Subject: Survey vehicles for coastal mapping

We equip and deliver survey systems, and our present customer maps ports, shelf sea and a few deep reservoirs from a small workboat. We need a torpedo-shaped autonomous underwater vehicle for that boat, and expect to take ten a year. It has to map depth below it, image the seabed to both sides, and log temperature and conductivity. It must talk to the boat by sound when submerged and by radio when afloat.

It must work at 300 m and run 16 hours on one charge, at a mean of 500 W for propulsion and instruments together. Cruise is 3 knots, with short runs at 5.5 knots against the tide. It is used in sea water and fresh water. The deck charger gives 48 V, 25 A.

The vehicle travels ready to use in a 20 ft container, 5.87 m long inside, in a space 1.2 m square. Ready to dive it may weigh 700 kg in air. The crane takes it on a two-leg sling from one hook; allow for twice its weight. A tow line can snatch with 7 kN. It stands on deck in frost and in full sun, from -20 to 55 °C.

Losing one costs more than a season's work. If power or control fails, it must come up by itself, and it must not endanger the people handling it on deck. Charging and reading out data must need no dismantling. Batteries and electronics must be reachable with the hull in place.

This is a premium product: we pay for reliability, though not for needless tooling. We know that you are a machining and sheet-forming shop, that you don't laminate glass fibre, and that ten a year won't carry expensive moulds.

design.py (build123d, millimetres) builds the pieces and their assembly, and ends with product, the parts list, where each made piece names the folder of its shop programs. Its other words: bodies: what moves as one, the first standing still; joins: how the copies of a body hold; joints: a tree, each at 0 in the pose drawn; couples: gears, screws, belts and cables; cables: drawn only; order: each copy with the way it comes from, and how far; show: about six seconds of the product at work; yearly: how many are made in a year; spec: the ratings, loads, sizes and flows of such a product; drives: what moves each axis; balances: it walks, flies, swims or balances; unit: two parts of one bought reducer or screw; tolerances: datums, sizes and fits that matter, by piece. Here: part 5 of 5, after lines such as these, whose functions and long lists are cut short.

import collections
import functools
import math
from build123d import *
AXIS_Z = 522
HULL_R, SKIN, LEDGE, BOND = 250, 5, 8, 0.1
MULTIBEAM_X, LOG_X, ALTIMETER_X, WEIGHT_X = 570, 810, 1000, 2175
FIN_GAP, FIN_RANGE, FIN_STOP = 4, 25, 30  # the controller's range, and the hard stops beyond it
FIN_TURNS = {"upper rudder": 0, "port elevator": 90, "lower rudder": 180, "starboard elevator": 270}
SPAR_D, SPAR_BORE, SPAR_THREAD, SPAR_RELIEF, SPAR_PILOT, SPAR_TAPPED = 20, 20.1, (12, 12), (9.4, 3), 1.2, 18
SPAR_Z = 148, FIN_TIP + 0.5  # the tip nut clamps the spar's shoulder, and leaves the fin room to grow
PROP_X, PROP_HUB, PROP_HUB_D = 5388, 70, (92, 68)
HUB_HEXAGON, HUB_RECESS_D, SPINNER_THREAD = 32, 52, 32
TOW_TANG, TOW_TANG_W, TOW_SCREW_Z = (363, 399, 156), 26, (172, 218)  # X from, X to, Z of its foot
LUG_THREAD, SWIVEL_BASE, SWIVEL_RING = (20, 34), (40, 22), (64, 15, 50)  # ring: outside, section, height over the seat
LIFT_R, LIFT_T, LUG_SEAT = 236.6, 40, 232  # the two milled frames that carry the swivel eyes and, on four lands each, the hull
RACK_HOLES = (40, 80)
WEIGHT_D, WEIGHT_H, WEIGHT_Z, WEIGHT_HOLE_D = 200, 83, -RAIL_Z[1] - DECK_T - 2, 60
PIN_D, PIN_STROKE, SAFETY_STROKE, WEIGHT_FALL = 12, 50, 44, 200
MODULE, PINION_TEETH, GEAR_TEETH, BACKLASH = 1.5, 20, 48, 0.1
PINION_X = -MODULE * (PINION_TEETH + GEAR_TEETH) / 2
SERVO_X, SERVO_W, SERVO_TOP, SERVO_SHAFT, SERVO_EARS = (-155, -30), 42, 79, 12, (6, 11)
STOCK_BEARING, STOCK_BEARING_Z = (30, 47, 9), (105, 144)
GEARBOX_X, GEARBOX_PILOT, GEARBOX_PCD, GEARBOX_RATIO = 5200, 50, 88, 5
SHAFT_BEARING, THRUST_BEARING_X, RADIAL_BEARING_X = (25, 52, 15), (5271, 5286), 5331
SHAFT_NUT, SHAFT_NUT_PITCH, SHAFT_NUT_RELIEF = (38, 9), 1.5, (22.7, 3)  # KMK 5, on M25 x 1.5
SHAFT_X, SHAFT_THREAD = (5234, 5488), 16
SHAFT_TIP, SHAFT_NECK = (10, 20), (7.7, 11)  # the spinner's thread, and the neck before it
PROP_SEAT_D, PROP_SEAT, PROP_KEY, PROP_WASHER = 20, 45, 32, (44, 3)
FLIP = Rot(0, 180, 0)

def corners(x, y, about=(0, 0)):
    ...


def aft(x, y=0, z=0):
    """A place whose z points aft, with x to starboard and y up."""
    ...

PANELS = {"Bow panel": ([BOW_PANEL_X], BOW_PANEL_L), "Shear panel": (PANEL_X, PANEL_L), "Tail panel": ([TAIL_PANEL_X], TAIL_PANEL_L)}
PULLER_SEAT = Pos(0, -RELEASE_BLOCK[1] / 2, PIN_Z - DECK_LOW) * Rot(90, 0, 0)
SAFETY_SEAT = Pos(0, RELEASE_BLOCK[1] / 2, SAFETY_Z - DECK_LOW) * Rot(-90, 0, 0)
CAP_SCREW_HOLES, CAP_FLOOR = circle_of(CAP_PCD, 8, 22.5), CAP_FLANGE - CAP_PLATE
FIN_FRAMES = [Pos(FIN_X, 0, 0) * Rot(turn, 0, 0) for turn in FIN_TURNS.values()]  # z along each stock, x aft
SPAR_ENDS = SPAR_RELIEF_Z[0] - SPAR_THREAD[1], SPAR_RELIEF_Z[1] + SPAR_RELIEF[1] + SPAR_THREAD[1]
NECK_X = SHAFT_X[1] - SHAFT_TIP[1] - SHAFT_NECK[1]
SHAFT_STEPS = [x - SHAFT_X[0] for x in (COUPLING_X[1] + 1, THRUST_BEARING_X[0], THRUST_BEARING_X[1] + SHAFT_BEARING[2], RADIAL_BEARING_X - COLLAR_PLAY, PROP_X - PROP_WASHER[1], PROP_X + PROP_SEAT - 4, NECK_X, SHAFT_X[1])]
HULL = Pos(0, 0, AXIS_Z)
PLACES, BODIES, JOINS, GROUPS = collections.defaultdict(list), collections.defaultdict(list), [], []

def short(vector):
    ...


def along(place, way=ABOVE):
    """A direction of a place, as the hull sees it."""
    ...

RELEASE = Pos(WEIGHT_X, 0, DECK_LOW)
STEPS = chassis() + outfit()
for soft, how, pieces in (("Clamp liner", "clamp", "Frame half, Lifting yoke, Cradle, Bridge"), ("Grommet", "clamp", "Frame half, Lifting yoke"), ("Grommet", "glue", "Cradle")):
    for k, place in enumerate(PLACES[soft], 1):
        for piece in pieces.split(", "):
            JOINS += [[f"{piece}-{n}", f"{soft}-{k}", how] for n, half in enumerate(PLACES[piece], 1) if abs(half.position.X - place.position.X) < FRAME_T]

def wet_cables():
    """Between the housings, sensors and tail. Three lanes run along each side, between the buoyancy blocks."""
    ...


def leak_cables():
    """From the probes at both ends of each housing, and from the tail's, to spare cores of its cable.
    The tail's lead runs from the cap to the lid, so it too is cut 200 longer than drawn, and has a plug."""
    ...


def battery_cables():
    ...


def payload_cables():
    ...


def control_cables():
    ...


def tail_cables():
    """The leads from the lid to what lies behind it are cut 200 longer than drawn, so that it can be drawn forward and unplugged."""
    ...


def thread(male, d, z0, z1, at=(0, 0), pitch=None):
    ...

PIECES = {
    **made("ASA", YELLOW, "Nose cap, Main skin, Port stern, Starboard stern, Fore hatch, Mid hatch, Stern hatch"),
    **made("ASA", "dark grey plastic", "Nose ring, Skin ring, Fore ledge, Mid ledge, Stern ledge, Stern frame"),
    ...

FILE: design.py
for name, threads in {
    "Lug": [thread(True, LUG_THREAD[0], -6, -LUG_THREAD[1])],
    "Drop weight": [thread(False, LUG_THREAD[0], 0, -LUG_THREAD[1] - 4)],
    "Lifting yoke": [{**thread(False, LUG_THREAD[0], 0, 0), "from": [0, LUG_SEAT, 0], "to": [0, LUG_SEAT - LUG_THREAD[1] - 4, 0]}],
    "Spar": [thread(True, SPAR_THREAD[0], z + way * SPAR_THREAD[1], z) for z, way in zip(SPAR_ENDS, (1, -1))],
    "Stock": [thread(False, SPAR_THREAD[0], SPAR_Z[0], SPAR_Z[0] - SPAR_TAPPED)],
    "Propeller shaft": [thread(True, SHAFT_BEARING[0], SHAFT_STEPS[0], SHAFT_STEPS[1] - 1, pitch=SHAFT_NUT_PITCH), thread(True, SHAFT_THREAD, PROP_X + PROP_SEAT - SHAFT_X[0], NECK_X - SHAFT_X[0]), thread(True, SHAFT_TIP[0], SHAFT_STEPS[-1] - SHAFT_TIP[1], SHAFT_STEPS[-1])],
    "Spinner": [thread(False, SHAFT_TIP[0], 0, SPINNER_THREAD)],
    "Port cap": [thread(False, 8, CAP_FLOOR, CAP_FLOOR + 16, at) for at in corners(*RACK_HOLES)],
}.items():
    PIECES[name]["threads"] = threads


def joint(name, place, kind="hinge", **more):
    return {"name": name, "type": kind, "on": "hull", "moves": name, "at": short((HULL * place).position), "axis": along(place), **more}


FINS = list(enumerate(zip(FIN_TURNS, FIN_FRAMES), 1))


def steer(rudder, elevator, turns, seconds):
    fins = {"upper rudder": rudder, "lower rudder": -rudder, "port elevator": elevator, "starboard elevator": -elevator}
    return {"move": {**fins, "propeller": -360 * turns}, "seconds": seconds, "steady": True}


product = {
    "name": "Torpedo-shaped autonomous underwater vehicle",
    "yearly": 10,
    "pieces": PIECES,
    "bodies": {"hull": ["Rail-1"], **BODIES},
    "joins": JOINS,
    "joints": [
        *(joint(fin, frame * Pos(0, 0, STOCK_BEARING_Z[1]), range=[-FIN_RANGE, FIN_RANGE]) for _, (fin, frame) in FINS),
        *(joint(f"{fin} pinion", frame * Pos(PINION_X, 0, SERVO_TOP)) for _, (fin, frame) in FINS),
        joint("propeller", aft(RADIAL_BEARING_X)),
        joint("motor rotor", aft(GEARBOX_X - 120)),
        joint("release pin", RELEASE * PULLER_SEAT, "slide", range=[0, PIN_STROKE]),
        # On deck, on the crane and afloat the safety pin is home, and catches the weight whatever the release does
        joint("safety pin", RELEASE * SAFETY_SEAT, "slide", range=[0, SAFETY_STROKE], holds_by="load"),
        # The weight hangs on the release pin and falls free, with no guide
        joint("drop weight", Pos(WEIGHT_X, 0, WEIGHT_Z) * FLIP, "slide", range=[0, WEIGHT_FALL], after={"release pin": PIN_STROKE, "safety pin": SAFETY_STROKE}, comes_out=True, holds_by=["Release pin-1", "Lug-1"]),
    ],
    "couples": [
        *({"follows": f"{fin} pinion", "drive": fin, "ratio": -GEAR_TEETH / PINION_TEETH, "between": [f"Pinion-{k}", f"Stock gear-{k}"]} for k, (fin, _) in FINS),
        {"follows": "motor rotor", "drive": "propeller", "ratio": GEARBOX_RATIO, "between": ["Motor rotor-1", "Gearbox output-1"], "unit": True},
    ],
    "drives": [
        # 0.062 N m x 400 x 0.65 x 2.4 x 0.9 = 35 N m. A fin's greatest lift, 500 N, acts up to 64 ahead of its stock: 32 N m.
        # The brake keeps a fin without current where it is.
        *({"joint": fin, "by": [f"Fin servo-{k}", f"Servo output-{k}"], "rated": 35, "peak": 51, "speed": 30, "brake": True} for k, (fin, _) in FINS),
        {"joint": "propeller", "by": ["Motor-1", "Motor rotor-1"], "rated": 13, "peak": 26, "speed": 4200},
        {"joint": "release pin", "by": ["Pin puller-1", "Release pin-1"], "rated": 300, "peak": 450, "speed": 50},
    ],
    "balances": True,
    # Rails: 48 V, 60 A from three packs through the contactor; 24 V, 12 A and 12 V, 5 A from each of the two converters;
    # 26 V, 2 A from the auxiliary converter, ahead of the contactor, or else 22 V from the backup battery, for the supervisor.
    # Propeller motor and its Hall sensors: motor driver (48 V, 21 A, 42 A peak), by the propulsion cable; CAN from the tail board.
    # Four fin servos with their brakes (24 V, 1.7 A and 2.5 A peak each, 10 A in all) and four encoders (5 V): fused outlets of the
    # tail board, by the servo supply and bus cable.
    # Contactor coil, pin puller and radio unit: the supervisor's three outlets, each with a fuse of its own. The weight falls when the
    # puller's current stops: by command, by the watchdog, or by a cut, shorted or drowned circuit. The puller's end switch, on the
    # same plug, tells the supervisor that the pin is home; without that signal it allows no dive.
    # Stop switch in the service port: one pole lies in series with the contactor's coil, so it cuts propeller and fins; the other turns
    # the auxiliary converter on and off. The supervisor then lets go of the backup battery, and nothing draws current.
    # Eight leak probes, at both ends of each housing, in the mast and in the tail: in parallel on the supervisor's input, by spare cores.
    # The control converter charges the backup battery. Fans: 12 V from the converter of their tray.
    # Multibeam head and side-scan arrays: sonar processor, whose Ethernet goes to the switch. Navigator, altimeter and modem: the switch and its 24 V outlets.
    # Deck socket: the switch. Water probe: 12 V from the payload converter, and only its serial line to the switch.
    # Antenna: radio unit, right under it; its beacon sends the position from its own cell when all else is dead.
    # Depth sensor: 24 V from the control converter, and only its signal to the computer.
    "cables": wet_cables() + leak_cables() + battery_cables() + payload_cables() + control_cables() + tail_cables(),
    # The cables are laid before the upper frame halves go on, and the tail is filled level, from its keel plug until oil stands in its crown plug; neither is a step here
    "order": GROUPS + STEPS,
    # The fit bolts' seats are reamed through both pieces, with the chassis lined up on its jig
    "tolerances": {"together": [["Rail", piece] for piece in (*PANELS, "Lifting yoke")]},
    "show": [
        steer(FIN_RANGE, 0, 1, 0.8),
        steer(-FIN_RANGE, 0, 2.5, 1.2),
        steer(0, FIN_RANGE, 3.75, 1),
        steer(0, -FIN_RANGE, 5.25, 1.2),
        steer(0, 0, 6, 0.6),
        {"move": {"safety pin": SAFETY_STROKE, "release pin": PIN_STROKE}, "seconds": 0.9},
        {"move": {"drop weight": WEIGHT_FALL}, "seconds": 0.6},
    ],
    # Afloat it also carries 14 l of oil in the tail (12 kg) and its cables (2.5 kg), and its 277 l of foam weigh 97 kg. With 14 trim plates
    # (21 kg) it weighs 626 kg against 634 kg of sea water, level; at 300 m the foam gives up 1 kg of that reserve.
    # In fresh water four plates come off forward and all six aft, which leaves 5 kg of reserve, level.
    # The centre of gravity lies 14 mm under the centre of buoyancy, and 9 mm once the weight is dropped.
    "spec": {
        "grams": 600000,
        "size": [5500, None, None],
        "volts": 48,
        "watts": 500,
        "run_hours": 16,
        "depth_m": 300,
        # A lift at twice the weight, along the two legs of the sling; a snatch on the tow line; and a fin's greatest lift at 5.5 knots.
        "loads": [
            {"on": "Swivel eye-1", "newtons": 5600, "way": [0.73, 0, 0.68]},
            {"on": "Swivel eye-2", "newtons": 9000, "way": [-0.46, 0, 0.89]},
            {"on": "Tow eye-1", "newtons": 7000, "way": [-0.94, -0.26, 0.22], "at": [TOW_TANG[0] + 8, 0, AXIS_Z + HULL_R + 18]},
            {"on": "Fin-1", "newtons": 500, "way": [0, 1, 0]},
        ],
    },
}
